We keep getting asked for a small delivery robot for offices and light factories, to save people walking parcels, samples and small parts between rooms. Staff load it by hand from above, into an open bin, and send it off from a small touch screen. It should carry 40 kg in at least 65 litres, with the rim no higher than 1.1 m. It has to turn on the spot in an 800 mm aisle, drive at 1.2 m/s, climb 1:12 ramps and cross 10 mm sills fully loaded, and last an 8-hour shift. Keep it under 70 kg empty.

People will be all around it. It must stop for anyone in its way, have an emergency stop, and hold itself on a ramp if the power fails. Staff must be able to push it aside when it's stuck. A 200 N shove on the bin or the screen mustn't break anything. It charges on the docks we already install: two contact fingers, 69 and 107 mm above the floor, reaching 20 mm into the machine and up to 40 mm off sideways, 29.2 V and 10 A. Our technicians want to change a battery or a drive on site without taking the bin off.

We expect to sell about 200 a year. Aim for 5,000 euros in parts and labour each, and no more than 40,000 euros of tooling in total. We assemble and test here, with our own machining, printing, sheet metal and welding. Around us are the usual suppliers for castings, extrusions, plastics, rubber, springs, circuit boards, plating and paint.

The designer's answer:

**What the aisle and the ramp ask**

I plan on 60 kg empty, so 100 kg loaded. On a 1:12 ramp that pulls 981 / 12 = 82 N, and rolling drag adds perhaps 20 N. The turning circle decides the layout. With a body about 560 x 500, driven wheels 150 mm behind the middle would swing the front corners through some 970 mm. That fails the 800 mm aisle. With the wheels at mid-length, the farthest point is the bumper's corner, 360 mm out, so the robot turns in 720 mm. That puts castors at both ends, six wheels in all.

**Six wheels that all stay down**

Six wheels on a rigid floor pan don't work. With the front castors on a 10 mm sill, the tyres hang 10 x 230 / 400 = 5.8 mm in the air. Spring-loaded drive wheels are the usual cure. To use 188 N of braking at a grip of 0.5 they need 376 N on the tyres at all times, which leaves 213 N on four castors when the robot is empty. That is little to steady a tall bin.

I choose a rocker on each side, with the drive wheel at one end and the front castor at the other, on a pivot 90 mm ahead of the axle. The rear castors are bolted to the pan. Grip now grows with the load. The payload's centre is 25 mm behind the axle, so the pivots take 205 / 320 of its 392 N and the tyres 80 / 170 of that, 118 N. With an estimated 259 N empty, the tyres bear about 377 N loaded. The foot of a ramp swings the rocker 3.4 degrees and a 10 mm sill under the tyre 4.2, so rubber buffers stop it at 4.5.

The price is braking. The body now leans on the pivots, not on the front castors. By my estimate the rear castors lift at 2.7 m/s2 with the payload centred and at 2.1 with it 50 mm forward, while the brakes give 1.9. With 40 kg placed 100 mm forward they lift at 1.45. An oil shock absorber with a preloaded spring therefore stands over each rocker's front arm, 1 mm clear on a flat floor. It takes nothing from the tyres there, and catches the body after 0.6 degrees.

Rockers and pivot pedestals are milled from 6061. At 400 of each a year no casting tool is worth its share of the tooling money.

**A motor inside the wheel**

Between the tyre and the battery's handle there are 86 mm. The rocker takes 32 and the brake 26, which leaves 28, too short for a geared motor. So the motor goes into the wheel: a bought 24 V outer-rotor set, 5 N m rated and 12 peak, in a turned aluminium hub with a solid 170 mm tyre. At 135 rpm that is 1.2 m/s. Rated force is 2 x 5 / 0.085 = 118 N against the ramp's 100, and peak is 282 N.

The spring-applied brakes, 8 N m each, hold 188 N against 82 and close whenever their current is cut. The axle stands still, clamped on flats in the rocker, and the motor's lead leaves through its bore. At the clamp's mouth a loaded tyre's 189 N on 55 mm gives 10.4 N m, about 18 MPa.

**Carrying the bin without the covers**

The load runs from the bin floor through four spacers, a 4 mm aluminium deck and two 2 mm steel side frames to a 4 mm steel pan. Deck, frames and pan are laser cut and bent, without tools of their own. The rear spacers stand 102 mm from the nearest deck screw. With 98 N on each, and only 100 mm of the deck's width at work, the stress is 37 MPa. Two cross braces stiffen the frames against sway.

The bin is two skins of 5052 sheet, each rolled round four corners and welded. The 21.5 mm from the outer face to the liner hides the recessed pulls. A moulded bin of this size would eat much of the tooling budget.

The screen stands on a column bolted to the deck and tied to the bin at 800 mm. A 200 N push at the screen's top, 175 mm higher, bends the column's back with 35 N m. Across the tie holes, 118 mm of 4 mm plate carries that at 112 MPa. At 3 mm it would be over 190 MPa, about the yield of 5052-H32, so it stays 4 mm.

The covers carry no payload. Injection tools for shells this big would break the tooling limit, so front, rear, shoulder and bin rim are thermoformed ABS with 1.5 degrees of draft, trimmed on a router. The side panels are flat sheet. Only the pulls and the screen's shell are injection moulded, in small aluminium tools, and the screen's bezel is printed in nylon powder.

**Power, stops and leads**

I estimate 100 W for driving loaded without a pause. A 25.6 V, 36 Ah battery holds 922 Wh. With a tenth kept back, it lasts 8.3 h at that draw. It sits low between the wheels.

Laser scanners look out of slots front and rear, and a switching bumper runs round the front. A safety controller works the drive relays and the brakes, and picks the front scanner's field by measured speed. On the level, 188 N on 100 kg stops the robot from 1.2 m/s in 0.52 m, with 0.114 s of delay. Braking takes some load off the tyres, so this needs a grip of at least 0.6, which is to be tested. Down a ramp, with brakes a fifth weak, the estimate is 1.38 m against a field of 1.5 m. Ramps are mapped at 0.5 m/s anyway.

There are two stop buttons, since in an 800 mm aisle nobody gets round from the front to the rear. One is in the rear panel. The other stands on the shoulder beside the column, its head 539 mm above the floor and open to a hand from the front. On the front cover it would stick out 32 mm past the bumper and meet people first, and the column is 25 mm deep inside where the button needs 47. On the shoulder it stays within the robot's outline, and its contacts reach down through a notch in the deck's front edge. Both buttons are wired in series, in two channels.

For the dock, two brass bars, 130 x 20, lie in an insulating block, 11 mm behind the rear face. Between their screw heads they are clean for 47 mm to each side.

Each motor lead has a slack loop and a plug under the electronics shelf. That plug, 19 mm across, passes the brake and the rocker's open channel, so it never has to come off. The rear cover's wiring ends in one 20-pole plug. The start button has a different plug series from the 12 V leads, so they can't be swapped.

**Building and servicing it**

Hub motors are built on the bench. Pedestals, rockers, shock absorbers and castors go on the pan, then the motors slide in from the sides. The shock absorbers are set on a flat floor. Battery, scanners, side frames, tested shelf, braces and deck follow, then covers, column, screen and bin.

For service, side panels and end covers come off with the bin in place. A drive draws out sideways once its plug and clamp are off. The battery slides out at the front after its strap and the front scanner with its stand.

**Against the brief**

- Payload, 40 kg: the deck bears 37 MPa, or 150 with all of it on one rear spacer, against a yield of about 190; the whole path is to be tested.
- Volume: met, 74 litres up to the liner's top against 65.
- Rim height: met, 980 mm against 1,100.
- Turning in 800 mm: met, 720 mm.
- Mass under 70 kg: met on the estimate of 60 kg, to be weighed.
- Speed: met, 1.2 m/s at 135 rpm, where 150 W at 5 N m allows 286.
- Ramp: met on rated torque, 118 N against about 100.
- 10 mm sills: the suspension's travel is enough, 4.2 of 4.5 degrees. Starting from rest against one takes an estimated 264 N of the 282 N peak and good grip, so a load off centre may stall it. Larger castors or stronger motors are to be worked out, and it is to be tested.
- 8 hours: 8.3 h by estimate, a thin margin, and not shown. The limit is 104 W; 75 W elsewhere and 20 N x 1.2 m/s = 24 W at the wheels leave 5 W for the drives' losses, and nothing for ageing. A bigger battery is to be worked out, and the run to be tested.
- Stopping for people: to be tested, once safety-rated scanners are chosen and both are wired to the safety controller. Neither is specified as one, and the rear one reports only to the computer. Emergency stop: there is one button at the rear and one within reach from the front, but at 337 and 539 mm both are under the 600 that ISO 13850 recommends, and must go higher.
- Holding on a ramp without power: met, 188 N against 82.
- Pushing it aside: met from the rear only, after a stop, while the battery has charge and the main switch is on, with the release button held. With a flat battery it is missed until a hand charger is plugged in. The brakes must get a hand release that needs no current and lets them close when let go; how it is reached from outside, at the front too, is to be worked out.
- 200 N shove: missed, since at the rim about half of that topples the robot when empty, and 981 x 0.175 / 0.98 = 175 N sideways when loaded, and the fall can break the screen. The column's back holds a push from the front at 112 MPa against about 190; other directions, bin wall and screen shell are to be tested.
- Dock: met for fingers up to 14 mm wide, with 47 mm to each side against 40, and 11 mm deep against 20. Their width is still to be measured. The 29.2 V suit the battery's eight cells, and the 10 A its 15 A fuse.
- Service with the bin on: met. The 150 mm battery has 176 mm between pan and shelf, and a drive's 19 mm plug a 20 mm channel.
- Cost and tooling: not costed, which must be done before release. Thermoformed covers, flat panels and untooled sheet metal serve both.

Three weak spots remain. A shove that breaks nothing can still topple the robot, loaded or not: empty, at the rim it tips forward at an estimated 100 N, and sideways, with the castors trailing straight, at 105 to 123 N, depending on whether castors or tyres are the edge. Rim and screen must come down and the wheels stand further out, lengthwise too, until it stands 200 N at the top; the sizes have to be worked out against the 65 litres, the 800 mm aisle and the 70 kg. Moving the wheels alone won't do: at 980 mm even 70 kg needs 200 x 0.98 / 687 = 0.285 m to every edge, and corners that far out need over 800 mm to turn. A heavy load at the front of the bin makes it nod in a brake stop; stiffer shock springs are to be worked out. And it is open underneath, so it belongs on dry floors. Whether the buyer's floors get wet has yet to be asked; if they do, the underside must be closed.

I haven't yet put the lower rim and screen with their wider stance, the brakes' hand release, safety-rated scanners, higher stop buttons, a bigger battery, larger castors or stronger motors, and stiffer shock springs into the model that follows. I won't release it for building until all are in.

design.py (build123d, millimetres) builds the pieces and their assembly, and ends with product, the parts list, where each made piece names the folder of its shop programs. Its other words: bodies: what moves as one, the first standing still; joins: how the copies of a body hold; joints: a tree, each at 0 in the pose drawn; stops: copies that meet at the end of a range; followers: pushed along until they touch; rolls: how it runs on the floor; springs: their two ends; cables: drawn only; order: each copy with the way it comes from, and how far; show: about six seconds of the product at work; along: threaded on before the wire is fixed; carries: the load of its use; yearly: how many are made in a year; spec: the ratings, loads, sizes and flows of such a product; drives: what moves each axis; tools: tool points with their payload. Part 1 of 4:

FILE: design.py
"""Indoor delivery robot with an open cargo bin. It drives toward -x; the service face looks to +x."""
import functools
import math

from build123d import *


# ---- Base covers
LENGTH, WIDTH, CORNER = 560, 500, 50
SKIRT, TOP = 30, 500  # lower edge of the covers, top of the shoulder
WALL, BAND = 3, 1.5  # ABS covers, lap bands behind the seams
DRAFT, BLEND = 1.5, 8  # of the formed covers
SLOPE = math.tan(math.radians(DRAFT))
JOINT_X = 160  # where the end covers meet the side panels
REVEAL, LAP, LIP = 5, 19, 9  # from a seam's middle: each cover's edge, the band's lower and upper edge
SEAM_FRONT, SEAM_REAR, SEAM_DIP = 402, 445, 370
BASE_SEAM = [(-300, SEAM_FRONT), (56, SEAM_FRONT), (130, SEAM_REAR), (300, SEAM_REAR)]  # x, z
DIP_SEAM = [(-300, SEAM_FRONT), (-52, SEAM_FRONT), (-24, SEAM_DIP), (24, SEAM_DIP), (52, SEAM_FRONT), (300, SEAM_FRONT)]  # y, z
SLOT_DEPTH, RECESS = 50, 12
FRONT_STEPS = ((0, 175), (SLOT_DEPTH, 187), (SLOT_DEPTH, 228), (0, 240))  # depth, z: scanner slot
REAR_STEPS = ((0, 160), (SLOT_DEPTH, 172), (SLOT_DEPTH, 195), (0, 207), (0, 298), (RECESS, 313), (RECESS, 408), (0, 423))  # scanner slot, control recess
WINDOW_R = 7
FRONT_WINDOW, REAR_WINDOW = (0, 197.5, 68, 57), (0, 174, 48, 40)  # y, z, width, height
BUMPER_Z, BUMPER_END, BUMPER_LEAD, LEAD_HOLE = 113, 195, 120, 8
JOINT_GAP, PANEL_SCREW_X, PANEL_SCREW_Z = 0.3, 144, (140, 296)
PANEL_SCREWS = [*[(x, z) for z in PANEL_SCREW_Z for x in (-PANEL_SCREW_X, PANEL_SCREW_X)], (0, PANEL_SCREW_Z[1])]
STRIP_Z, STRIP_HEIGHT, STRIP_LAPS = sum(PANEL_SCREW_Z) / 2, 280, (26, 18)  # behind the side panel and the end cover
SHOULDER_PLAY, SHOULDER_EDGE = 0.5, 9
SPINE_HALF, SPINE_HIGH, SPINE_FRONT = 115, 15, -230
TAIL_Y, TAIL_Z, TAIL_SIZE = 172, 470, (60, 20)
TAIL_FLANGE, BAR_FLANGE, LENS_T, LENS_PLAY, LENS_GLUE = (62, 28), (30, 128), 2, 0.3, 0.12
CAMERA_Z, CAMERA_BACK, CAMERA_PITCH = 429, -251, 45
CAMERA_WINDOW = (0, CAMERA_Z, 24, 90)

# ---- Controls and charging contacts at the rear
PANEL_X, CONTROL_Z = LENGTH / 2 - RECESS, 337
RELEASE_Y, CHARGER_Y, SERVICE_Y, MAIN_Y, RESET_Y, STOP_Y, START_Y = -160, -114, -76, -28, 40, 92, 175
CONTROL_HOLES = {22.3: (MAIN_Y, STOP_Y), 16.2: (RESET_Y, START_Y), 12.2: (RELEASE_Y, CHARGER_Y, SERVICE_Y)}  # IEC 60947-5-1 for the 22 mm ones
SWITCH_D, NUT_PANEL = 22, 2  # barrel of the stop button and main switch; the panel that their nuts are drawn for
STOP_COLLAR, STOP_HEAD, STOP_STEM, STOP_RISE, STOP_TRAVEL, STOP_BARREL, STOP_DEPTH = (29.5, 11), (40, 19), 18.04, 39, 5, 13, 47
FRONT_STOP = (-246, 150)  # x, y of the second stop button, on the shoulder beside the column
MAIN_BEZEL, MAIN_D, MAIN_RISE, MAIN_BARREL, MAIN_DEPTH, MAIN_LUG, LUG_HOLE = (30, 9), 23, 25, 16, 45, 11.5, 4.5
BIG_BUTTON = dict(barrel=16, head=18, head_height=2, cap=12, travel=2.5, thread=15, depth=26, tabs=(-4, 0, 4), tab=(2.8, 7))
SMALL_BUTTON = dict(barrel=12, head=14, head_height=1.5, cap=9, travel=1.5, thread=12, depth=18, tabs=(-2.5, 2.5), tab=(2.2, 5))
GRILLE_Y, GRILLE_Z, SPEAKER_PITCH, SPEAKER_CUT = 159, 266, 33, 36
GRILLE_SIZE, GRILLE_PITCH, GRILLE_HOLE = (74, 46), 5, 2.5
SPEAKER_HOLES = [(y * SPEAKER_PITCH / 2, z * SPEAKER_PITCH / 2) for y in (-1, 1) for z in (-1, 1)]
CHARGE_Z = 88
CHARGE_WINDOW = (0, CHARGE_Z, 156, 70)
BLOCK_X, BLOCK_SIZE, BLOCK_POCKET, BLOCK_FLOOR, BLOCK_SCREW_Y = 256, (170, 82), (146, 62), 9, 16
BLOCK_T, BLOCK_STEP = LENGTH / 2 - BLOCK_X, WALL + 0.5
BAR_SIZE, BAR_Z, BAR_SCREW_Y, BAR_SINK = (130, 20, 4), 19, 52, 9
BAR_SCREWS = [(y, z) for z in (-BAR_Z, BAR_Z) for y in (-BAR_SCREW_Y, BAR_SCREW_Y)]
POST_D, POST_HOLE, POST_FLANGE, POST_PLAY = 7.9, 8, (12, 2), 0.1  # brass posts behind the bars, longer by the play than the block's floor is thick
POST_LENGTH = BLOCK_FLOOR + POST_PLAY + POST_FLANGE[1]
LUG_FACE = BLOCK_FLOOR - POST_LENGTH

# ---- Bin
BIN_X, BIN_LENGTH, BIN_WIDTH, BIN_CORNER, BIN_T = 25, 460, 450, 45, 2
BIN_FOOT, BIN_FLOOR, FLOOR_T, MAT_T, RIM = 502, 521, 3, 3, 980
BIN_SEAM = [(-300, 890), (-130, 890), (-52, 940), (300, 940)]  # x from the bin's middle, z
RIM_T, RIM_EDGE, RIM_FLAT, RIM_DROP, RIM_WIDTH, COLLAR_TOP = 2, 8, 14, 5, 24, 965
RIM_TAB_Y, RIM_TAB_WIDTH, RIM_TAB_DROP = 123, 62, 9
COLLAR_INSET, LINER_INSET, LINER_T, ACCESS_HOLE = BIN_T + 0.05, 21.5, 1.5, 16
WELD_GAP, OPEN_SEAM = 0.2, 2  # between the ends of wall and liner, and of the collar
RIB_LENGTH, RIB_WIDTH, RIB_DEPTH = 356, 40, 17
PULL_Z, PULL_CUT, PULL_DEPTH, PULL_T = 872, (66, 26), 20, 2
BIN_FEET = [(x, y) for x in (-180, 180) for y in (-160, 160)]
SPACER_D, SPACER_LENGTH, END_THREAD = 20, 32, 13  # M6 in both ends

# ---- Column and screen
COLUMN_FRONT, COLUMN_WIDTH, COLUMN_TOP, COLUMN_T, COLUMN_R = -268, 150, 835, 1.5, 12
COLUMN_BACK, BACK_T = BIN_X - BIN_LENGTH / 2 - SPACER_LENGTH, 4  # the back bears a 200 N push on the screen
COLUMN_FEET = [(-253, -54), (-253, 54)]
COLUMN_SCREW_X, COLUMN_SCREW_Z = -250, (545, 740)
COLUMN_FLANGE, COLUMN_FOOT = (16, 230), (23, 11)  # depth and height; width, and length past its screw
TIE_Y, TIE_Z = 45, 800
BAR_LIGHT_Z, BAR_LIGHT_SIZE, BAR_BOARDS_Z = 600, (22, 120), (563, 637)
COLUMN_VENT, WAKE_X, WAKE_Z = (0, 700, 36, 5), -247, 782
CABLE_SLOT = (-254, 0, 16, 72)  # x, y and sizes, through the shoulder
SCREEN_Z, SCREEN_SIZE, SCREEN_R, SHELL_DEPTH, BEZEL_T, SHELL_T = 905.5, (190, 140), 14, 34, 3, 2.5
GLASS, PANEL_BODY = (165, 100, 2), (157, 92, 12)  # 7 inch touch display
BEZEL_BOSSES, BOSS_HEIGHT = [(y, z) for y in (-74, 74) for z in (-55, 55)], 10
SHELL_SCREWS, BACK_TOP = [(y, z) for y in (-40, 40) for z in (-45, 45)], SCREEN_Z + 55

# ---- Frame
PLATE_T, PLATE_R, SHEET_T = 4, 5, 2
FLOOR, WING, WELL = 34, 104, 104  # upper faces of the pan, half length of its well
CHASSIS_SIZE, CHASSIS_R, BLOCK_BAY, TONGUE_HALF = (550, 482), 42, (130, 200), 30  # its ends back the covers in a knock
WHEEL_ARCH, BRAKE_ARCH = (164, 156), (80, 208)
FRAME_Y, FRAME_HALF, FRAME_UPRIGHT, FRAME_TOP = WIDTH / 2 - WALL - BAND, 158, 222, (148, 218)  # y to which the flanges reach
FRAME_FOOT_X, FRAME_FOOT, FRAME_WINDOW, FRAME_ARCH, WHEEL_GATE = 134, (36, 214), (0, 390, 240, 130), (248, 115), 224
FRAME_FEET = [(s * FRAME_FOOT_X + x, 226) for s in (-1, 1) for x in (-9, 9)]
BRACE_TOP, BRACE_BAR, BRACE_END, BRACE_HALF, BRACE_GUSSET = 475, 30, 75, 240, (195, 220)  # depths in the middle and at the ends; y at which it deepens
BRACE_SCREWS, LOOM_PITCH = [(y, z) for y in (-230, 230) for z in (410, 464)], 60
LEDGE, LEDGE_HALF, LEDGE_END, LEDGE_SCREWS = 280, 120, 197, [(-100, 207), (100, 207)]
SHELF, SHELF_SIZE, SHELF_LIP = LEDGE + SHEET_T, (330, 432), 19
DECK, DECK_T, DECK_REAR, DECK_REAR_HALF, CAMERA_TAB = BIN_FLOOR - SPACER_LENGTH, 4, 253, 213, 32
DECK_OUTLINE = [(-266, 205), (-228, 243), (220, 243), (DECK_REAR - 2 * DECK_T, DECK_REAR_HALF)]
DECK_SCREWS = [(x, 229) for x in (-130, 0, 130)]
DECK_SPACERS, SPACER_HOLE = [*[(BIN_X + x, y) for x, y in BIN_FEET], *COLUMN_FEET], SPACER_D + 2
SHOULDER_SCREWS = [(BIN_X + x, y) for x in (-150, 150) for y in (-195, 195)]
CASTOR_X, CASTOR_Y = 200, 175  # as far out as they can swivel inside the covers
CASTORS = [(x, y) for x in (-CASTOR_X, CASTOR_X) for y in (-CASTOR_Y, CASTOR_Y)]
CASTOR_D, CASTOR_W, CASTOR_H, CASTOR_TRAIL, CASTOR_HUB, CASTOR_AXLE = 75, 25, 100, 30, 32, 8
CASTOR_PLATE, CASTOR_HOLES, CASTOR_T, CASTOR_RACE, CASTOR_RACE_H = (77, 67), (61.5, 51.5), 2.5, 50, 9
PLATE_HOLES = [(i * CASTOR_HOLES[0] / 2, j * CASTOR_HOLES[1] / 2) for i in (-1, 1) for j in (-1, 1)]
CASTOR_SCREWS = [(x + u, y + v) for x, y in CASTORS for u, v in PLATE_HOLES]
FRONT_CASTOR_SCREWS, REAR_CASTOR_SCREWS = CASTOR_SCREWS[:8], CASTOR_SCREWS[8:]
BATTERY, HANDLE, HANDLE_Z = (190, 180, 150), (120, 30, 6), 130  # it passes between the front wing and the shelf with 20 to spare
OUTLET, OUTLET_Y, OUTLET_Z = (7.6, 8), (-66, -50, 58), 110  # plus, minus and CAN leave its rear face, beside the strap
BATTERY_TOP, PAD_SIZE, PAD_T, PAD_SQUEEZE = FLOOR + BATTERY[2], (160, 50), 6, 2
BAY_X, BAY_Y = (size / 2 + 1 for size in BATTERY[:2])
STRAP, STRAP_FOOT, STRAP_WIDTH, ANGLE_LEG, ANGLE_LENGTH = BATTERY_TOP + PAD_T - PAD_SQUEEZE, 140, 56, 25, 100
STOP_SCREWS, STRAP_SCREWS, STAND_SCREWS = [(-35, 107), (35, 107)], [(128, -16), (128, 16)], [(182, -20), (182, 20)]
STAND, STAND_X, STAND_WIDTH, FRONT_SCANNER_X, REAR_SCANNER_X = 134, (170, 204, 274), 68, 244, 250
FRONT_SCANNER_HOLES, REAR_SCANNER_HOLES = [(x, y) for x in (-22, 22) for y in (-22, 22)], [(0, -14), (0, 14)]

# ---- Suspension
# On each side a carrier rocks between the drive wheel and the front castor, so the tyres bear 43 % of the weight empty and 38 % loaded.
# The pivots stand so far forward that the rear castors stay down to 2.7 m/s2 with the payload centred, and to 2.1 with it 50 forward; the brakes give 1.9.
# Beyond that a preloaded spring and an oil damper over each arm catch the body after 0.6 degrees. On a level floor they stand just clear, and take nothing from the tyres.
TRACK, WHEEL_D, TYRE_WIDTH, HUB_D = 410, 170, 45, 146
AXLE_Z, HUB_HALF = WHEEL_D / 2, TYRE_WIDTH / 2
PIVOT_X, PIVOT_Z, SWING = -90, 145, 4.5  # degrees each way: the tyre rises or drops 11 against the castors
CARRIER_Y, CARRIER_WIDTH, CARRIER_R, CARRIER_EDGE = 134, 32, 9, 3
HEEL_X, HEEL_LOW, HEEL_TOP, INSTEP_X, NECK_X = 50, 54, 116, -44, -70  # the end that holds the axle and the brake
ARM_LOW, ARM_TOP, TOE_HALF = 118.5, PIVOT_Z, 23  # the end that stands on the castor; level with the pivot, its top doesn't rub on the shock's cap
CROWN = 17  # the carrier's height over its pivot
CROWN_TOP = PIVOT_Z + CROWN
CASTOR_PAD, PAD_SCREW_X, PAD_THREAD, PAD_DRILL, PAD_PLAY = (84, 94, 6), 12, 17, 22, 6
PAD_Y, PAD_TOP = CARRIER_Y + (CASTOR_PAD[1] - CARRIER_WIDTH) / 2, CASTOR_H + CASTOR_PAD[2]
PAD_SCREWS = [(x - CASTOR_X, y) for y in (-CARRIER_Y, CARRIER_Y) for x in (-PAD_SCREW_X, PAD_SCREW_X)]
BUSH_BORE, BUSH_D, BUSH_LENGTH, BUSH_FLANGE = 16, 18, 12, (24, 1)
PIN_D, PIN_FLAT, PIN_FLAT_WIDTH = BUSH_BORE - 0.04, 7, 10
PEDESTAL, PEDESTAL_BASE, PEDESTAL_SLOT, REBATE = (40, 66, 150), 20, CARRIER_WIDTH + 2 * BUSH_FLANGE[1] + 0.2, PLATE_R + 1
CHEEKS, PEDESTAL_SCREW_X, PEDESTAL_SCREW_Z = (-25, 25), -78, 75
PEDESTAL_SCREW_Y = [y + v for y in (-CARRIER_Y, CARRIER_Y) for v in CHEEKS]
PEDESTAL_BACK, PEDESTAL_TOP, PIN_SCREW = PEDESTAL[0] - WELL, FLOOR + PEDESTAL[2], 16
SHOCK_X, SHOCK_PLATE_T, SHOCK_NOSE, SHOCK_SCREW_X = PIVOT_X - 100, 6, 20, (-96, -72)
SHOCK_SCREWS = [(x, y) for x in SHOCK_SCREW_X for y in CHEEKS]
SHOCK_D, SHOCK_PITCH, SHOCK_LENGTH, SHOCK_FLATS, SHOCK_NUT = 20, 1.5, 70, (18, 8), (26, 6)
SHOCK_ROD, SHOCK_STROKE, SHOCK_GUIDE, SHOCK_CAP, SHOCK_SPIGOT, SHOCK_DOME = 6, 10, 10, (30, 6), (22, 4), 40  # the carrier's swing takes 7 of the stroke
SHOCK_GAP = 1  # set by the shock's thread on a flat floor, then locked; it lets the front castor start up a sill before the spring bears
SHOCK_TIP = ARM_TOP + SHOCK_GAP
SPRING_SEAT = SHOCK_TIP + SHOCK_CAP[1]
SHOCK_FOOT = SPRING_SEAT + SHOCK_SPIGOT[1] + SHOCK_STROKE
SPRING_D, SPRING_WIRE, SPRING_COILS, SPRING_FREE, SPRING_FITTED = 28, 2.8, 4.5, 40, PEDESTAL_TOP - SPRING_SEAT  # 8.7 N/mm: 70 N against the rod's own stop, 130 N at the end of the swing
BUFFER_D, BUFFER_H, BUFFER_STUD = 20, 10, 8
BUFFERS = [(x, y, z) for y in (-CARRIER_Y, CARRIER_Y) for x, z in ((-136, WING), (23, FLOOR))]  # the carrier meets their far edges at the ends of its swing
CARRIER_GAP, CLAMP, CLAMP_SCREW_X, CLAMP_GAP = 64, (58, 30, 12), 20, 0.5
BLIND_THREAD, BLIND_DRILL = 14, 18  # M6 in carrier and pedestal

# ---- Hub motors and brakes
# Their parts lie along their own z, which points outward from the tyre's middle.
BEARING_BORE, BEARING_D, BEARING_W, SEAL_D, SEAL_W = 20, 42, 12, 35, 7  # 6004
BEARING_SEAT, JOURNAL = BEARING_D - 0.02, BEARING_BORE - 0.015  # N7 for the rings that turn; those that stand slide on g6
INNER_SHOULDER, OUTER_SHOULDER, STATOR_SHOULDER = -14, 19, 2
SHIM_D, SHIM_T = 28, 1  # DIN 988; it keeps the stator on, and is picked to leave the bearings 0.1 of end play
STATOR_END = OUTER_SHOULDER - SHIM_T
AXLE_END, AXLE_FLAT_END = (CARRIER_Y + s * CARRIER_WIDTH / 2 - TRACK / 2 for s in (-1, 1))
AXLE_FLATS, AXLE_COLLAR_D, STATOR_SEAT_D, AXLE_BORE, AXLE_BORE_END = 16, 26, 22.02, 11, 0
CLAMP_SEAT, CHANNEL = AXLE_Z + AXLE_FLATS / 2 - CLAMP_GAP, BEARING_BORE + 0.04
KEY, KEY_Z, KEY_DEPTH = (6, 14), 10, 3.5  # DIN 6885
CABLE_EXIT, CABLE_EXIT_Z = (10, 14), -6.2
MOTOR_LEAD, LEAD_START, LEAD_BEND, LEAD_LOW, SLEEVE_T = 6.5, (24, -2.5), 21.2, 1.7, 0.4  # radius and z of its terminal; it turns in below the axis
HUB_BORE, HUB_FLOOR, MAGNET_SEAT, MAGNET_LENGTH, BOSS_D, HUB_END = 128, 18.5, 15, 26, 52, 35
CAP_T, CAP_END, CAP_PILOT, CAP_SCREW_R, CAP_SCREWS, CAP_THREAD = 4.5, -37, 3, 68.5, 6, 10
PILOT_D = HUB_BORE - 0.04  # g6 in the hub's H7 bore; it lines up the two bearings
TYRE_KEY, TYRE_KEYS_Z = (4, 1.5), (-6, 6)  # width and depth of the grooves that the rubber fills
SQUARE, SQUARE_LENGTH = 44, 9  # on the cap's boss; it drives the brake's disc
BRAKE_D, BRAKE_BORE, BRAKE_LENGTH, BRAKE_SCREW_R, BRAKE_THREAD, DISC_D, DISC_T, DISC_Z = 104, 54, 26, 46, 10, 80, 4, 19
BRAKE_HOLES = [(i * BRAKE_SCREW_R * math.cos(math.radians(30)), j * BRAKE_SCREW_R / 2) for i in (-1, 1) for j in (-1, 1)]

# ---- Electrics on the shelf (middle, case size, screw holes in the ears)
EAR_T = 2
DRIVER = ((-80, -140), (130, 97, 31), [(x, y) for x in (-71, 71) for y in (-30, 30)])
COMPUTER = ((-80, 130), (130, 120, 45), [(x, y) for x in (-71, 71) for y in (-40, 40)])
CONVERTER = ((-108, -48), (74, 74, 32), [(-43, 0), (43, 0)])  # 75 stay free before the computer's ports
ROUTER = ((10, 25), (70, 55, 24), [(-41, 0), (41, 0)])
FUSE_BLOCK = ((79, -100), (66, 44, 22), [(-40, 0), (40, 0)])
BUSBAR = ((103, -8), (84, 16, 16), [(-48, 0), (48, 0)])
SAFETY = ((95, 178), (100, 45, 70), [(-56, 0), (56, 0)])
RESISTOR = ((-40, -48), (16, 28, 14), [(0, -21), (0, 21)])
PRECHARGE = ((5, -81), (30, 16, 26), [(-21, 0), (21, 0)])
ECONOMISERS, ECONOMISER_SIZE, ECONOMISER_EARS = [(15, -176), (15, 176)], (24, 20, 22), [(0, -16), (0, 16)]
INCLINOMETER = ((150, 100), (40, 40, 24), [(-26, 0), (26, 0)])  # on the pan's rear wing
RELAY_SIZE, RELAY_EARS = (32, 32, 40), [(0, -23), (0, 23)]
MAIN_RELAY, CHARGE_RELAY, SAFETY_A, SAFETY_B = RELAYS = (144, -165), (144, -98), (96, -165), (48, -165)
PLUG_X, PLUG_Y, PLUG_SIZE, PLUG_HOLES = 121, -40, (42, 37, 16), [(-31, 0), (-12, 0)]  # SB50; it pulls out to the rear
LOOM_Y, LOOM_WIDTH = 32, 48  # the connector of the rear cover's loom lies beside it
DRIVE_SOCKETS, SOCKET_BARREL, SOCKET_COLLAR, COUPLING, DRIVE_PLUG = [(15, -112), (15, 112)], (16, 12), (20, 3), (15, 12), (19, 60)  # diameters and lengths; the plug passes the hub's seal and bearing, the brake and the carrier's channel
GROMMETS, GROMMET_HOLE, GROMMET_LIP, BRAKE_LEAD_Y = [(15, -138), (15, 138)], 14, 3, 160  # for the brakes' leads
BOARD_AT, BOARD_SIZE, BOARD_T, BOARD_R, STANDOFF = (95, 107), (130, 90), 1.6, 2, 10
BOARD_HOLES = [(x, y) for x in (-60, 60) for y in (-40, 40)]
BOARD_ROWS = {-38: ["supply", "driver", "battery", "safety", "charge", "left tail"], 38: ["computer", "lower bar", "upper bar", "start", "right tail"]}
BOARD_PLUGS = {name: (20 * k - 50, y) for y, row in BOARD_ROWS.items() for k, name in enumerate(row)}
LIGHT_SIZE, LIGHT_HOLES, LIGHT_PLUG = (72, 28), [(-31, 0), (31, 0)], (0, -5)  # its plug goes in from the edge
DEVICES = [DRIVER, COMPUTER, CONVERTER, ROUTER, FUSE_BLOCK, BUSBAR, SAFETY, RESISTOR, PRECHARGE, *[(at, RELAY_SIZE, RELAY_EARS) for at in RELAYS], *[(at, ECONOMISER_SIZE, ECONOMISER_EARS) for at in ECONOMISERS]]
DEVICE_SCREWS = [(x + u, y + v) for (x, y), _, ears in DEVICES for u, v in ears]
INCLINOMETER_SCREWS = [(INCLINOMETER[0][0] + u, INCLINOMETER[0][1] + v) for u, v in INCLINOMETER[2]]
PLUG_SCREWS = [(PLUG_X + u, y + v) for y in (PLUG_Y, LOOM_Y) for u, v in PLUG_HOLES]
BOARD_SCREWS = [(BOARD_AT[0] + u, BOARD_AT[1] + v) for u, v in BOARD_HOLES]

# ---- Standard sizes, by thread
CLEAR = {3: 3.4, 4: 4.5, 5: 5.5, 6: 6.6, 8: 9}
LOCK_NUT = {3: (5.5, 2.4, 4), 4: (7, 3.2, 5), 8: (13, 6.8, 9.2)}  # ISO 10511: across flats, hexagon, high
WASHER, SPRING_WASHER = (9, 4.3, 0.8), (7.6, 4.1, 0.9)  # ISO 7089 and DIN 127 B, M4
CLINCH = {4: (5.4, 7.9, 2), 5: (6.4, 8.7, 2), 6: (8.7, 11, 4)}  # hole, body, height
STANDOFF_D = {3: 4.2, 4: 7.1}
BUTTON_HEAD = {3: (5.7, 1.65, 2), 4: (7.6, 2.2, 2.5), 5: (9.5, 2.75, 3), 6: (10.5, 3.3, 4), 8: (14, 4.4, 5)}  # ISO 7380: across, high, key
CAP_HEAD = {4: (7, 4, 3), 6: (10, 6, 5)}  # ISO 4762

LOW, HIGH = (Align.CENTER, Align.CENTER, Align.MIN), (Align.CENTER, Align.CENTER, Align.MAX)
UP, DOWN, FORE, AFT, LEFT, RIGHT = (0, 0, 1), (0, 0, -1), (-1, 0, 0), (1, 0, 0), (0, -1, 0), (0, 1, 0)


# ================================================================ shared features

def strip(points, t, r):
    """Section of bent sheet, t thick, along a middle line, with inside radius r."""
    with BuildSketch() as section:
        with BuildLine():
            FilletPolyline(*points, radius=r + t / 2)
        trace(line_width=t)
    return section.sketch


def window(u, v, width, height, r=WINDOW_R):
    with BuildSketch() as outline:
        with Locations((u, v)):
            RectangleRounded(width, height, r)
    return outline.sketch


def grown(size, r, grow):
    """A rounded rectangle, grown all round."""
    return window(0, 0, size[0] + 2 * grow, size[1] + 2 * grow, r + grow)


def past(seam, rise):
    """All that lies above a seam line raised by rise, or below it if rise is negative."""
    return edge_of(seam, rise, math.copysign(700, rise))


def edge_of(seam, rise, reach):
    """The field that reaches up or down from a seam line raised by rise."""
    with BuildSketch() as field:
        with BuildLine():
            Polyline(*[(u, v + rise) for u, v in seam], *[(u, v + reach) for u, v in (seam[-1], seam[0])], close=True)
        make_face()
    return field.sketch


def holes(d, points, way=UP, length=12):
    """Cuts round holes, centred on the points, in the piece being built."""
    with Locations(*[Plane(p, z_dir=way).location for p in points]):
        Cylinder(d / 2, length, mode=Mode.SUBTRACT)


def blind_holes(points, way, thread, thread_depth, core, core_depth):
    """Tapped blind holes, entered along way."""
    with Locations(*[Plane(p, z_dir=way).location for p in points]):
        Cylinder(thread / 2, thread_depth, align=LOW, mode=Mode.SUBTRACT)
        Cylinder(core / 2, core_depth, align=LOW, mode=Mode.SUBTRACT)


def half_section(points):
    """A turned outline of (radius, z), to be revolved about z."""
    with BuildSketch(Plane.XZ) as outline:
        with BuildLine():
            Polyline(*points, close=True)
        make_face()
    return outline.sketch


def looking_down(z):
    return Plane((0, 0, z), AFT, DOWN)


def level(points, z):
    return [(x, y, z) for x, y in points]


def both_ways(points):
    """The points turned half round the robot's middle, then the same as given."""
    return [*[(-x, -y) for x, y in points], *points]


def end_plan(inset, start):
    """Corner points of an end cover's plan, so far inside its outer face."""
    x, side = LENGTH / 2 - inset, lambda at: WIDTH / 2 - inset - (at - JOINT_X) * SLOPE
    return [(start, -side(start)), (x, -side(x)), (x, side(x)), (start, side(start))]


# ================================================================ covers

@functools.cache
def end_body(steps, bottom, top):
    """The outer shape of an end cover, facing +x. Its steps run out round the corners."""
    inward = Vector(-1, -SLOPE, 0)
    with BuildLine(Plane((0, 0, 0), inward, inward.cross(Vector(UP)))) as profile:
        FilletPolyline((0, bottom), *steps, (0, top), radius=BLEND)
    with BuildPart() as body:
        with BuildSketch(Plane.XY.offset(bottom)) as plan:
            side, corner = end_plan(0, 0)[:2]
            Polygon(side, corner, (corner[0], 20), (0, 20), align=None)
            fillet(plan.vertices().group_by(Axis.X)[-1].sort_by(Axis.Y)[0], CORNER)
        sweep(path=profile.wire(), normal=UP)
        split(bisect_by=Plane.XZ)
        split(bisect_by=Plane.YZ.offset(JOINT_X - 30))
        mirror(about=Plane.XZ)
    return body.part


def end_shell(steps, top):
    with BuildPart() as shell:
        add(end_body(steps, SKIRT, top))
        offset(amount=-WALL, openings=[*shell.faces().filter_by(Plane.XY), shell.faces().sort_by(Axis.X)[0]])
        split(bisect_by=Plane.YZ.offset(JOINT_X))
    return shell.part


def dip_notch():
    """The dip of the seam round the camera, with its flanks drawn on upward."""
    (top, high), (half, low) = DIP_SEAM[4], DIP_SEAM[3]
    with BuildSketch() as notch:
        with Locations((0, low - REVEAL)):
            Polygon((-half, 0), (half, 0), (2 * top - half, 2 * (high - low)), (half - 2 * top, 2 * (high - low)), align=None)
        fillet(notch.vertices(), WINDOW_R)
    return notch.sketch


def make_front_cover():
    with BuildPart() as cover:
        add(end_shell(FRONT_STEPS, SEAM_FRONT - REVEAL))
        for cut in (window(*FRONT_WINDOW), dip_notch()):
            extrude(Plane.YZ * cut, amount=LENGTH, both=True, mode=Mode.SUBTRACT)
        holes(LEAD_HOLE, [(LENGTH / 2, BUMPER_LEAD, BUMPER_Z)], AFT)  # for the bumper's lead
    return cover.part


def make_rear_cover():
    with BuildPart() as cover:
        add(end_shell(REAR_STEPS, SEAM_REAR - REVEAL))
        for cut in (REAR_WINDOW, CHARGE_WINDOW):
            extrude(Plane.YZ * window(*cut), amount=LENGTH, both=True, mode=Mode.SUBTRACT)
        for d, row in CONTROL_HOLES.items():
            holes(d, [(PANEL_X, y, CONTROL_Z) for y in row], AFT)
        holes(LUG_HOLE, [(PANEL_X, MAIN_Y, CONTROL_Z + MAIN_LUG)], AFT)  # takes the main switch's lug
        holes(SPEAKER_CUT, [(LENGTH / 2, GRILLE_Y, GRILLE_Z)], AFT)
        holes(CLEAR[3], [(LENGTH / 2, GRILLE_Y + y, GRILLE_Z + z) for y, z in SPEAKER_HOLES], AFT)
    return cover.part


def make_side_panel():
    with BuildPart() as panel:
        with BuildSketch():
            with Locations((0, SKIRT)):
                Rectangle(2 * (JOINT_X - JOINT_GAP), TOP, align=(Align.CENTER, Align.MIN))
            add(past(BASE_SEAM, -REVEAL), mode=Mode.INTERSECT)
            with Locations(*PANEL_SCREWS):
                Circle(CLEAR[4] / 2, mode=Mode.SUBTRACT)
        extrude(amount=WALL)
    return panel.part


def make_side_band():
    """Lap band behind the shoulder seam; its tongue packs the panel's middle screw."""
    with BuildPart() as band:
        with BuildSketch():
            Rectangle(2 * (JOINT_X - JOINT_GAP), 2 * TOP)
            add(edge_of(BASE_SEAM, -LAP, 200), mode=Mode.INTERSECT)
            add(window(0, PANEL_SCREWS[-1][1] + 40, 26, 106))
            add(past(BASE_SEAM, LIP), mode=Mode.SUBTRACT)
            with Locations(PANEL_SCREWS[-1]):
                Circle(CLEAR[4] / 2, mode=Mode.SUBTRACT)
        extrude(amount=BAND)
    return band.part


def end_band(bottom, top):
    with BuildPart() as band:
        extrude(Plane.XY.offset(bottom) * strip(end_plan(WALL + BAND / 2, JOINT_X + JOINT_GAP), BAND, CORNER - WALL - BAND), amount=top - bottom, dir=UP)
    return band.part


def make_front_band():
    with BuildPart() as band:
        add(end_band(SEAM_DIP - LAP, SEAM_FRONT + LIP))
        for rise in (LIP, -LAP):
            extrude(Plane.YZ * past(DIP_SEAM, rise), amount=LENGTH, both=True, mode=Mode.SUBTRACT)
    return band.part


def make_rear_band():
    return end_band(SEAM_REAR - LAP, SEAM_REAR + LIP)


def make_joint_strip():
    """Bonded in an end cover, it reaches behind the side panel and takes its screws."""
    with BuildPart() as joint:
        extrude(strip([(-STRIP_LAPS[0], 0), (0, 0), (STRIP_LAPS[1], -STRIP_LAPS[1] * SLOPE)], BAND, 30), amount=STRIP_HEIGHT / 2, both=True)
        holes(CLEAR[5], [(PANEL_SCREW_X - JOINT_X, 0, z - STRIP_Z) for z in PANEL_SCREW_Z], RIGHT)
    return joint.part


def drafted(length, width, corner, at, bottom, top):
    """A rounded box that has these sizes at height at, and narrows upward by the draft."""
    with BuildPart() as box:
        with BuildSketch(Plane.XY.offset(bottom)):
            grow = (at - bottom) * SLOPE
            RectangleRounded(length + 2 * grow, width + 2 * grow, corner + grow)
        extrude(amount=top - bottom, taper=DRAFT)
    return box.part


def shoulder_face(z):
    """x of the shoulder's rear face at height z."""
    return LENGTH / 2 + SHOULDER_PLAY - (z - SEAM_REAR - REVEAL) * SLOPE


@functools.cache
def shoulder_body(bottom):
    with BuildPart() as roof:
        Box(2 * LENGTH, 2 * WIDTH, TOP, align=LOW)
        with BuildSketch(Plane.XY.offset(TOP)):
            with Locations((SPINE_FRONT, 0)):
                RectangleRounded(LENGTH + 60, 2 * SPINE_HALF, 35, align=(Align.MIN, Align.CENTER))
        extrude(amount=SPINE_HIGH, taper=45)
        fillet([e for e in roof.edges().filter_by(Plane.XY) if e.center().Z > TOP - 1 and abs(e.center().Y) < WIDTH / 2 and abs(e.center().X) < LENGTH - 1], 12)
    with BuildPart() as body:
        add(drafted(LENGTH + 2 * SHOULDER_PLAY, WIDTH + 2 * SHOULDER_PLAY, CORNER + SHOULDER_PLAY, SEAM_REAR + REVEAL, bottom, TOP + 2 * SPINE_HIGH))
        add(roof.part, mode=Mode.INTERSECT)
        fillet(body.edges().filter_by(Axis.X).filter_by_position(Axis.Z, TOP - 1, TOP + 1).sort_by(Axis.Y)[0], SHOULDER_EDGE)  # runs on all round
    return body.part


def make_shoulder_cover():
    with BuildPart() as cover:
        add(shoulder_body(SEAM_DIP + REVEAL))
        offset(amount=-WALL, openings=cover.faces().sort_by(Axis.Z)[0])
        with BuildPart(mode=Mode.SUBTRACT):
            extrude(Plane.XZ * edge_of(BASE_SEAM, REVEAL, -200), amount=WIDTH, both=True)
            extrude(Plane.YZ * edge_of(DIP_SEAM, REVEAL, 50), amount=LENGTH, dir=FORE, mode=Mode.SUBTRACT)
        extrude(Plane.YZ * window(*CAMERA_WINDOW), amount=LENGTH, dir=FORE, mode=Mode.SUBTRACT)
        for y in (-TAIL_Y, TAIL_Y):
            extrude(Plane.YZ * window(y, TAIL_Z, *TAIL_SIZE), amount=LENGTH, dir=AFT, mode=Mode.SUBTRACT)
        extrude(Plane.XY.offset(TOP) * window(*CABLE_SLOT), amount=5, both=True, mode=Mode.SUBTRACT)
        holes(SPACER_HOLE, level(DECK_SPACERS, TOP))
        holes(CLEAR[4], level(SHOULDER_SCREWS, TOP))
        holes(22.3, [(*FRONT_STOP, TOP)])
    return cover.part


def lens(size, flange, height):
    """A diffuser that shows through its window; its flange is bonded behind the wall."""
    with BuildPart() as part:
        extrude(window(0, 0, *flange), amount=-LENS_T)
        extrude(grown(size, WINDOW_R, -LENS_PLAY), amount=height)
    return part.part


def make_tail_lens():
    return lens(TAIL_SIZE, TAIL_FLANGE, WALL)


def make_bar_lens():
    return lens(BAR_LIGHT_SIZE, BAR_FLANGE, LENS_T)


def make_grille():
    with BuildPart() as grille:
        with BuildSketch():
            RectangleRounded(*GRILLE_SIZE, 4)
            with GridLocations(GRILLE_PITCH, GRILLE_PITCH, 5, 5):
                Circle(GRILLE_HOLE / 2, mode=Mode.SUBTRACT)
            with Locations(*SPEAKER_HOLES):
                Circle(CLEAR[3] / 2, mode=Mode.SUBTRACT)
        extrude(amount=BAND)
    return grille.part


def block_plans():
    """The charge block's base, frame and pocket."""
    return window(0, 0, *BLOCK_SIZE), grown(CHARGE_WINDOW[2:], WINDOW_R, -0.5), window(0, 0, *BLOCK_POCKET, 5.5)


def make_charge_block():
    """Insulator for the two charging bars; its frame fills the rear cover's window."""
    base, frame, pocket = block_plans()
    with BuildPart() as block:
        extrude(base, amount=BLOCK_T - BLOCK_STEP)
        extrude(frame, amount=BLOCK_T)
        extrude(Plane.XY.offset(BLOCK_FLOOR) * pocket, amount=BLOCK_T, mode=Mode.SUBTRACT)
        holes(CLEAR[5], [(y, 0, 0) for y in (-BLOCK_SCREW_Y, BLOCK_SCREW_Y)], length=2 * BLOCK_T)
        holes(POST_HOLE, level(BAR_SCREWS, 0), length=2 * BLOCK_T)
    return block.part


def make_charge_bar():
    with BuildPart() as bar:
        Box(*BAR_SIZE, align=LOW)
        with Locations(*[(x, 0, BAR_SIZE[2]) for x in (-BAR_SCREW_Y, BAR_SCREW_Y)]):
            CounterSinkHole(CLEAR[4] / 2, BAR_SINK / 2, counter_sink_angle=90)
    return bar.part


POST_OUTLINE = [(POST_D / 2 - 0.3, POST_LENGTH), (POST_D / 2, POST_LENGTH - 0.3), (POST_D / 2, POST_FLANGE[1]), (POST_FLANGE[0] / 2, POST_FLANGE[1]), (POST_FLANGE[0] / 2, 0)]


def make_bar_post():
    """Carries the current and the screw's force from bar to lug, metal on metal; the block only lies under its flange."""
    with BuildPart() as post:
        revolve(half_section([(CLEAR[4] / 2, POST_LENGTH), *POST_OUTLINE, (CLEAR[4] / 2, 0)]), Axis.Z)
    return post.part


# ================================================================ bin

def bin_ring(inset, t, bottom, top, gap=WELD_GAP):
    """One sheet rolled round the bin's four corners; its ends meet behind the column."""
    x, y = BIN_LENGTH / 2 - inset - t / 2, BIN_WIDTH / 2 - inset - t / 2
    with BuildPart() as ring:
        extrude(Plane.XY.offset(bottom) * strip([(-x, -gap / 2), (-x, -y), (x, -y), (x, y), (-x, y), (-x, gap / 2)], t, BIN_CORNER - inset - t), amount=top - bottom, dir=UP)
    return ring.part


def make_bin_wall():
    with BuildPart() as wall:
        add(bin_ring(0, BIN_T, BIN_FOOT, RIM))
        extrude(Plane.XZ * edge_of(BIN_SEAM, -REVEAL, 200), amount=WIDTH, both=True, mode=Mode.SUBTRACT)
        with BuildSketch(Plane.YZ):  # notch over the base's spine
            with Locations((0, BIN_FOOT)):
                Trapezoid(2 * SPINE_HALF + 4, SPINE_HIGH, 45, align=(Align.CENTER, Align.MIN))
        extrude(amount=LENGTH, both=True, mode=Mode.SUBTRACT)
        extrude(Plane.XZ * window(0, PULL_Z, *PULL_CUT, 4), amount=WIDTH, both=True, mode=Mode.SUBTRACT)
        holes(CLEAR[6], [(-BIN_LENGTH / 2, y, TIE_Z) for y in (-TIE_Y, TIE_Y)], AFT)
    return wall.part


def make_bin_rib():
    """Channel between wall and liner; it carries the column's ties across the welded seam to the corners."""
    y, z = (RIB_WIDTH - BIN_T) / 2, BIN_T / 2
    with BuildPart() as rib:
        extrude(Plane.YZ * strip([(-y, RIB_DEPTH), (-y, z), (y, z), (y, RIB_DEPTH)], BIN_T, BIN_T), amount=RIB_LENGTH / 2, both=True)
        holes(CLEAR[6], [(x, 0, 0) for x in (-TIE_Y, TIE_Y)])
    return rib.part


def make_bin_collar():
    """Lap band that is bonded in the wall and carries the rim."""
    with BuildPart() as collar:
        add(bin_ring(COLLAR_INSET, BAND, BIN_SEAM[0][1] - LAP, COLLAR_TOP, OPEN_SEAM))
        extrude(Plane.XZ * past(BIN_SEAM, -LAP), amount=WIDTH, both=True, mode=Mode.SUBTRACT)
    return collar.part


def make_bin_liner():
    """Inner skin: welded tight to the floor all round, it makes a tub that ends under the rim."""
    with BuildPart() as liner:
        add(bin_ring(LINER_INSET, LINER_T, BIN_FLOOR + FLOOR_T, RIM - RIM_DROP - RIM_T - 0.05))
        holes(ACCESS_HOLE, [(LINER_INSET - BIN_LENGTH / 2, y, TIE_Z) for y in (-TIE_Y, TIE_Y)], AFT)
    return liner.part


def bin_plan(inset):
    return window(0, 0, BIN_LENGTH - 2 * inset, BIN_WIDTH - 2 * inset, BIN_CORNER - inset)


@functools.cache
def rim_body(bottom):
    with BuildPart() as body:
        add(drafted(BIN_LENGTH, BIN_WIDTH, BIN_CORNER, COLLAR_TOP, bottom, RIM))
        fillet(body.edges().group_by(Axis.Z)[-1], RIM_EDGE)
        extrude(looking_down(RIM) * bin_plan(RIM_FLAT), amount=RIM_DROP, taper=45, mode=Mode.SUBTRACT)
        fillet([*body.faces().sort_by(Axis.Z)[-1].inner_wires()[0].edges(), *body.faces().filter_by(Plane.XY).sort_by(Axis.Z)[1].edges()], 5)
    return body.part


def make_bin_rim():
    with BuildPart() as rim:
        add(rim_body(BIN_SEAM[0][1] + REVEAL))
        offset(amount=-RIM_T, openings=rim.faces().sort_by(Axis.Z)[0])
        with BuildPart(mode=Mode.SUBTRACT):
            extrude(Plane.XZ * edge_of(BIN_SEAM, REVEAL, -200), amount=WIDTH, both=True)
            with Locations(*[(BIN_LENGTH / 2, y, BIN_SEAM[-1][1] + REVEAL - RIM_TAB_DROP) for y in (-RIM_TAB_Y, RIM_TAB_Y)]):
                Box(20, RIM_TAB_WIDTH, 20, align=LOW, mode=Mode.SUBTRACT)  # two tabs cross the band
        extrude(Plane.XY.offset(RIM) * bin_plan(RIM_WIDTH), amount=-20, mode=Mode.SUBTRACT)
    return rim.part


def make_bin_floor():
    with BuildPart() as floor:
        extrude(bin_plan(BIN_T + 0.1), amount=FLOOR_T)
        holes(CLEAR[6], level(BIN_FEET, 0))
    return floor.part


def make_bin_mat():
    with BuildPart() as mat:
        extrude(bin_plan(RIM_WIDTH + 1), amount=MAT_T)
        holes(ACCESS_HOLE, level(BIN_FEET, 0))
    return mat.part


def pull_recess():
    with BuildPart() as recess:
        extrude(looking_down(PULL_T) * grown(PULL_CUT, 4, -PULL_T - 0.2), amount=PULL_DEPTH, taper=DRAFT)
        fillet(recess.edges().group_by(Axis.Z)[0], 0.8)
    return recess.part


def make_pull():
    """Recessed grip, bonded by its flange."""
    with BuildPart() as pull:
        extrude(grown(PULL_CUT, 4, 4), amount=PULL_T)
        fillet(pull.edges().group_by(Axis.Z)[-1], 1.5)
        extrude(looking_down(0) * grown(PULL_CUT, 4, -0.3), amount=PULL_DEPTH, taper=DRAFT)
        fillet(pull.edges().group_by(Axis.Z)[0], 2.5)
        add(pull_recess(), mode=Mode.SUBTRACT)
    return pull.part


def make_spacer():
    with BuildPart() as spacer:
        Cylinder(SPACER_D / 2, SPACER_LENGTH, align=LOW)
        chamfer(spacer.edges().filter_by(GeomType.CIRCLE), 0.5)
        holes(6, [(0, 0, 0), (0, 0, SPACER_LENGTH)], length=2 * END_THREAD)
        Hole(2.5)
    return spacer.part


# ================================================================ column and screen

def make_column_back():
    x, y, t = COLUMN_BACK - BACK_T / 2, COLUMN_WIDTH / 2 - COLUMN_T - BACK_T / 2, BACK_T
    with BuildPart() as back:
        extrude(Plane.XY.offset(BIN_FLOOR + 3.5 * t) * strip([(x - COLUMN_FLANGE[0], -y), (x, -y), (x, y), (x - COLUMN_FLANGE[0], y)], t, t), amount=COLUMN_FLANGE[1], dir=UP)
        with Locations((x, 0, BIN_FLOOR + 2 * t)):
            Box(t, 2 * y - 3 * t, BACK_TOP - BIN_FLOOR - 2 * t, align=LOW)
        fillet(back.edges().filter_by(Axis.X).group_by(Axis.Z)[-1], 5)
        with Locations((x, 0, BIN_FLOOR)):  # tongue for the lowest standoff
            Box(t, 30, 2 * t, align=LOW)
        for foot_x, foot_y in COLUMN_FEET:
            extrude(Plane.XZ.offset(-foot_y) * strip([(x, BIN_FLOOR + 3 * t), (x, BIN_FLOOR + t / 2), (foot_x - COLUMN_FOOT[1], BIN_FLOOR + t / 2)], t, t), amount=COLUMN_FOOT[0] / 2, both=True)
        holes(CLEAR[6], level(COLUMN_FEET, BIN_FLOOR))
        holes(CLEAR[6], [(x, v, TIE_Z) for v in (-TIE_Y, TIE_Y)], AFT)
        holes(STANDOFF_D[3], [(x, 0, z + u) for z in BAR_BOARDS_Z for u, _ in LIGHT_HOLES], AFT)
        holes(4, [(x, v, SCREEN_Z + z) for v, z in SHELL_SCREWS], AFT)
        holes(3, [(COLUMN_SCREW_X, 0, z) for z in COLUMN_SCREW_Z], RIGHT, WIDTH)
    return back.part


def make_column_cover():
    x, y, foot = COLUMN_FRONT + COLUMN_T / 2, (COLUMN_WIDTH - COLUMN_T) / 2, TOP + 1
    with BuildPart() as cover:
        extrude(Plane.XY.offset(foot) * strip([(COLUMN_BACK, -y), (x, -y), (x, y), (COLUMN_BACK, y)], COLUMN_T, COLUMN_R), amount=COLUMN_TOP - foot, dir=UP)
        for cut in (window(0, BAR_LIGHT_Z, *BAR_LIGHT_SIZE), window(*COLUMN_VENT, 2)):
            extrude(Plane.YZ.offset(x) * cut, amount=5, both=True, mode=Mode.SUBTRACT)
        holes(CLEAR[3], [(COLUMN_SCREW_X, 0, z) for z in COLUMN_SCREW_Z], RIGHT, WIDTH)
        holes(8.2, [(WAKE_X, y, WAKE_Z)], RIGHT)
    return cover.part


def pegs(points, z, d, height):
    """Drafted round pegs that are d across at their tips; they rise from z, or hang if height is negative."""
    with BuildPart() as peg:
        with BuildSketch(Plane.XY.offset(z) if height > 0 else looking_down(z)):
            with Locations(*points):
                Circle(d / 2 + abs(height) * SLOPE)
        extrude(amount=abs(height), taper=DRAFT)
    return peg.part


def screen_body(inset=0):
    """The screen shell, so far inside its outer face; z points forward from its back face."""
    with BuildPart() as body:
        extrude(looking_down(SHELL_DEPTH) * grown(SCREEN_SIZE, SCREEN_R, -inset), amount=SHELL_DEPTH - inset, taper=DRAFT)
        fillet(body.edges().group_by(Axis.Z)[0], 6 - inset)
    return body.part


def screw_wells(wall=0):
    with BuildPart() as wells:
        add(pegs(BEZEL_BOSSES, 0, 8.5 + 2 * wall, SHELL_DEPTH - BOSS_HEIGHT - SHELL_T + wall))
        fillet(wells.edges().group_by(Axis.Z)[-1], 1.2 + wall / 4)
    return wells.part


def make_screen_shell():
    with BuildPart() as shell:
        add(screen_body())
        add(screen_body(SHELL_T), mode=Mode.SUBTRACT)
        add(screw_wells(SHELL_T) & screen_body())
        fillet(shell.edges(Select.NEW), 1.2)
        add(screw_wells(), mode=Mode.SUBTRACT)
        holes(CLEAR[3], level(BEZEL_BOSSES, SHELL_DEPTH - BOSS_HEIGHT))
        holes(CLEAR[4], level(SHELL_SCREWS, 0))
        with BuildSketch(Plane.XZ.offset(SCREEN_SIZE[1] / 2)) as way:  # cable way into the column
            with Locations((0, SHELL_DEPTH)):
                Trapezoid(76, 20, 85, rotation=180, align=(Align.CENTER, Align.MIN))
            fillet(way.vertices().group_by(Axis.Y)[0], 6)
        extrude(amount=5, both=True, mode=Mode.SUBTRACT)
    return shell.part


def make_screen_bezel():
    """Front of the screen housing; z points forward from the joint."""
    with BuildPart() as bezel:
        extrude(window(0, 0, *SCREEN_SIZE, SCREEN_R), amount=BEZEL_T)
        fillet(bezel.edges().group_by(Axis.Z)[-1], 2.5)
        with BuildSketch():  # lip that centres it in the shell
            add(grown(SCREEN_SIZE, SCREEN_R, -SHELL_T - 0.4))
            add(grown(SCREEN_SIZE, SCREEN_R, -SHELL_T - 2), mode=Mode.SUBTRACT)
        extrude(amount=-2.5)
        extrude(grown(GLASS[:2], 3, 2.5), amount=-1.5)  # ledge under the glass
        add(pegs(BEZEL_BOSSES, 0, 8, -BOSS_HEIGHT))
        holes(4, level(BEZEL_BOSSES, -BOSS_HEIGHT), length=2 * BOSS_HEIGHT - 2)
        extrude(Plane.XY.offset(BEZEL_T) * grown(GLASS[:2], 3, 0.5), amount=-GLASS[2], mode=Mode.SUBTRACT)
        extrude(grown(PANEL_BODY[:2], 0.5, 0.5), amount=BEZEL_T, both=True, mode=Mode.SUBTRACT)
    return bezel.part

# ================================================================ frame

def make_chassis():
    """Pan with a low well for battery and drives. The rear castors stand under one wing; the front ones rock in windows of the other."""
    t, x, low, high = PLATE_T, WELL + PLATE_T / 2, FLOOR - PLATE_T / 2, WING - PLATE_T / 2
    with BuildPart() as pan:
        extrude(Plane.XZ * strip([(-LENGTH, high), (-x, high), (-x, low), (x, low), (x, high), (LENGTH, high)], t, PLATE_R), amount=WIDTH, both=True)
        with BuildSketch():
            RectangleRounded(*CHASSIS_SIZE, CHASSIS_R)
            for side in (-1, 1):  # wheels, brakes and castor pads reach through
                add(window(0, side * WIDTH / 2, *WHEEL_ARCH), mode=Mode.SUBTRACT)
                add(window(0, side * WIDTH / 2, *BRAKE_ARCH), mode=Mode.SUBTRACT)
                add(window(-CASTOR_X, side * PAD_Y, CASTOR_PAD[0] + 2 * PAD_PLAY, CASTOR_PAD[1] + 2 * PAD_PLAY), mode=Mode.SUBTRACT)
            add(window(LENGTH / 2, 0, *BLOCK_BAY), mode=Mode.SUBTRACT)  # room for the charging block
        extrude(amount=TOP, mode=Mode.INTERSECT)
        extrude(Plane.XZ * strip([(WELL + PLATE_R + t, high), (BLOCK_X - t / 2, high), (BLOCK_X - t / 2, CHARGE_Z - 16)], t, PLATE_R), amount=TONGUE_HALF, both=True)
        holes(CLEAR[6], [*level(both_ways(FRAME_FEET), WING), *[(PEDESTAL_SCREW_X, y, FLOOR) for y in PEDESTAL_SCREW_Y]])
        holes(CLEAR[6], [(-WELL, y, PEDESTAL_SCREW_Z) for y in PEDESTAL_SCREW_Y], AFT)
        holes(CLEAR[8], level(REAR_CASTOR_SCREWS, WING))
        holes(6, BUFFERS)
        holes(4, BRACKET_THREADS)
        holes(4, [(BLOCK_X, y, CHARGE_Z) for y in (-BLOCK_SCREW_Y, BLOCK_SCREW_Y)], AFT)
    return pan.part


BRACKET_THREADS = [*level(both_ways(STOP_SCREWS), FLOOR), *level(both_ways(STRAP_SCREWS) + both_ways(STAND_SCREWS) + INCLINOMETER_SCREWS, WING)]


def hat(half, foot, bottom, top, t, r):
    """Top-hat section: its legs' middles stand at half, its feet end at foot; bottom and top are its under faces."""
    low, high = bottom + t / 2, top + t / 2
    return Plane.XZ * strip([(-foot, low), (-half, low), (-half, high), (half, high), (half, low), (foot, low)], t, r)


def make_battery_strap():
    with BuildPart() as strap:
        extrude(hat(BAY_X + SHEET_T / 2, STRAP_FOOT, WING, STRAP, SHEET_T, SHEET_T), amount=STRAP_WIDTH / 2, both=True)
        holes(CLEAR[4], level(both_ways(STRAP_SCREWS), WING))
    return strap.part


def make_battery_pad():
    with BuildPart() as pad:
        extrude(window(0, 0, *PAD_SIZE, 3), amount=PAD_T)
    return pad.part


def make_battery_stop():
    y, z = BAY_Y + SHEET_T / 2, FLOOR + SHEET_T / 2
    with BuildPart() as stop:
        extrude(Plane.YZ * strip([(y, z + ANGLE_LEG), (y, z), (y + ANGLE_LEG, z)], SHEET_T, SHEET_T), amount=ANGLE_LENGTH / 2, both=True)
        holes(CLEAR[4], level(STOP_SCREWS, FLOOR))
    return stop.part


def make_scanner_stand():
    low, high, (heel, step, toe) = WING + SHEET_T / 2, STAND - SHEET_T / 2, STAND_X
    with BuildPart() as stand:
        extrude(Plane.XZ * strip([(heel, low), (step, low), (step, high), (toe, high)], SHEET_T, SHEET_T), amount=STAND_WIDTH / 2, both=True)
        holes(CLEAR[4], level(STAND_SCREWS, WING))
        holes(CLEAR[3], [*[(FRONT_SCANNER_X + x, y, STAND) for x, y in FRONT_SCANNER_HOLES], *[(REAR_SCANNER_X + x, y, STAND) for x, y in REAR_SCANNER_HOLES]])
    return stand.part


def make_side_frame():
    t, top = SHEET_T, DECK - DECK_T
    x, y = FRAME_HALF - t / 2, FRAME_Y - t / 2
    with BuildPart() as frame:
        with Locations((0, y, WING + 2 * t)):
            Box(2 * FRAME_HALF - 4 * t, t, top - WING - 4 * t, align=LOW)
        extrude(Plane.XY.offset(WING + 10) * strip([(-x, FRAME_UPRIGHT), (-x, y), (x, y), (x, FRAME_UPRIGHT)], t, t), amount=top - WING - 20, dir=UP)  # upright flanges
        with Locations((-x, FRAME_UPRIGHT, WING), (x, FRAME_UPRIGHT, WING)):  # their ends stand on the pan
            Box(t, 16, 10, align=(Align.CENTER, Align.MIN, Align.MIN))
        extrude(Plane.YZ * strip([(y, top - 15), (y, top - t / 2), (FRAME_TOP[1], top - t / 2)], t, t), amount=FRAME_TOP[0], both=True)  # under the deck
        for side in (-1, 1):  # feet
            extrude(Plane.YZ.offset(side * FRAME_FOOT_X) * strip([(y, WING + 15), (y, WING + t / 2), (FRAME_FOOT[1], WING + t / 2)], t, t), amount=FRAME_FOOT[0] / 2, both=True)
        with BuildSketch(Plane.XZ.offset(-y)):
            add(window(*FRAME_WINDOW, 15))
            with Locations((0, LEDGE + t)):
                Rectangle(*FRAME_ARCH, align=(Align.CENTER, Align.MAX))
                Rectangle(WHEEL_GATE, LEDGE, align=(Align.CENTER, Align.MAX))  # the wheel draws out through it
        extrude(amount=t, both=True, mode=Mode.SUBTRACT)
        extrude(Plane.YZ * strip([(y, LEDGE + 12), (y, LEDGE - t / 2), (LEDGE_END, LEDGE - t / 2)], t, t), amount=LEDGE_HALF, both=True)  # ledge for the shelf
        holes(CLINCH[6][0], level(FRAME_FEET, WING))
        holes(CLINCH[5][0], [*level(LEDGE_SCREWS, LEDGE), *level(DECK_SCREWS, top)])
        holes(CLINCH[4][0], [(u, y, z) for u, z in PANEL_SCREWS], RIGHT)
        holes(CLINCH[5][0], [(u, v, z) for u in (-x, x) for v, z in BRACE_SCREWS if v > 0], AFT)
    return frame.part


def make_cross_brace():
    """Joins the side frames' uprights against sway; the looms are tied to the holes in its bar."""
    half = [(BRACE_GUSSET[0], BRACE_TOP - BRACE_BAR), (BRACE_GUSSET[1], BRACE_TOP - BRACE_END), (BRACE_HALF, BRACE_TOP - BRACE_END), (BRACE_HALF, BRACE_TOP)]
    with BuildPart() as brace:
        with BuildSketch() as outline:
            Polygon(*half, *[(-y, z) for y, z in half[::-1]], align=None)
            fillet(outline.vertices(), 4)
            with Locations(*BRACE_SCREWS):
                Circle(CLEAR[5] / 2, mode=Mode.SUBTRACT)
            with Locations((0, BRACE_TOP - BRACE_BAR / 2)), GridLocations(LOOM_PITCH, 0, 6, 1):
                Circle(CLEAR[5] / 2, mode=Mode.SUBTRACT)
        extrude(amount=SHEET_T)
    return brace.part


def make_shelf():
    x, z = (SHELF_SIZE[0] - SHEET_T) / 2, SHELF - SHEET_T / 2
    with BuildPart() as shelf:
        extrude(Plane.XZ * strip([(-x, z + SHELF_LIP), (-x, z), (x, z), (x, z - SHELF_LIP)], SHEET_T, SHEET_T), amount=SHELF_SIZE[1] / 2, both=True)
        holes(CLEAR[5], level(both_ways(LEDGE_SCREWS), z))
        holes(CLINCH[4][0], level(DEVICE_SCREWS + PLUG_SCREWS, z))
        holes(STANDOFF_D[3], level(BOARD_SCREWS, z))
        holes(GROMMET_HOLE, level(GROMMETS, z))
        holes(SOCKET_BARREL[0] + 0.3, level(DRIVE_SOCKETS, z))
    return shelf.part


def make_deck():
    t, z = DECK_T, DECK - DECK_T / 2
    with BuildPart() as deck:
        with BuildSketch(Plane.XY.offset(DECK - t)):
            Polygon(*[(x, -y) for x, y in DECK_OUTLINE], *DECK_OUTLINE[::-1], align=None)
            add(window(CAMERA_BACK - 10, 0, 40, 80, 5), mode=Mode.SUBTRACT)  # cables to the column pass beside the camera
            add(window(FRONT_STOP[0] - 7, FRONT_STOP[1], 52, 48, 5), mode=Mode.SUBTRACT)  # notch for the front stop button's contacts
        extrude(amount=t)
        extrude(Plane.XZ * strip([(0, z), (DECK_REAR - t / 2, z), (DECK_REAR - t / 2, TAIL_Z - 14)], t, t), amount=DECK_REAR_HALF, both=True)  # carries the tail lights
        extrude(Plane.XZ * strip([(0, z), (CAMERA_BACK + t / 2, z), (CAMERA_BACK + t / 2, CAMERA_Z - 30)], t, t), amount=CAMERA_TAB / 2, both=True)
        holes(CLEAR[5], level(both_ways(DECK_SCREWS), z))
        holes(CLEAR[6], level(DECK_SPACERS, z))
        holes(STANDOFF_D[4], level(SHOULDER_SCREWS, z))
        holes(CLEAR[3], [(DECK_REAR, y + u, TAIL_Z) for y in (-TAIL_Y, TAIL_Y) for u, _ in LIGHT_HOLES], AFT)
        holes(CLEAR[3], [(CAMERA_BACK, 0, CAMERA_Z + s * CAMERA_PITCH / 2) for s in (-1, 1)], AFT)
    return deck.part


# ================================================================ suspension and hub motors

def tube(outside, inside, length):
    with BuildPart() as part:
        Cylinder(outside / 2, length, align=LOW)
        Cylinder(inside / 2, length, align=LOW, mode=Mode.SUBTRACT)
    return part.part


def pedestal_slot():
    return Plane.YZ * window(0, FLOOR + PEDESTAL_BASE + PEDESTAL[2] / 2, PEDESTAL_SLOT, PEDESTAL[2], CARRIER_R)
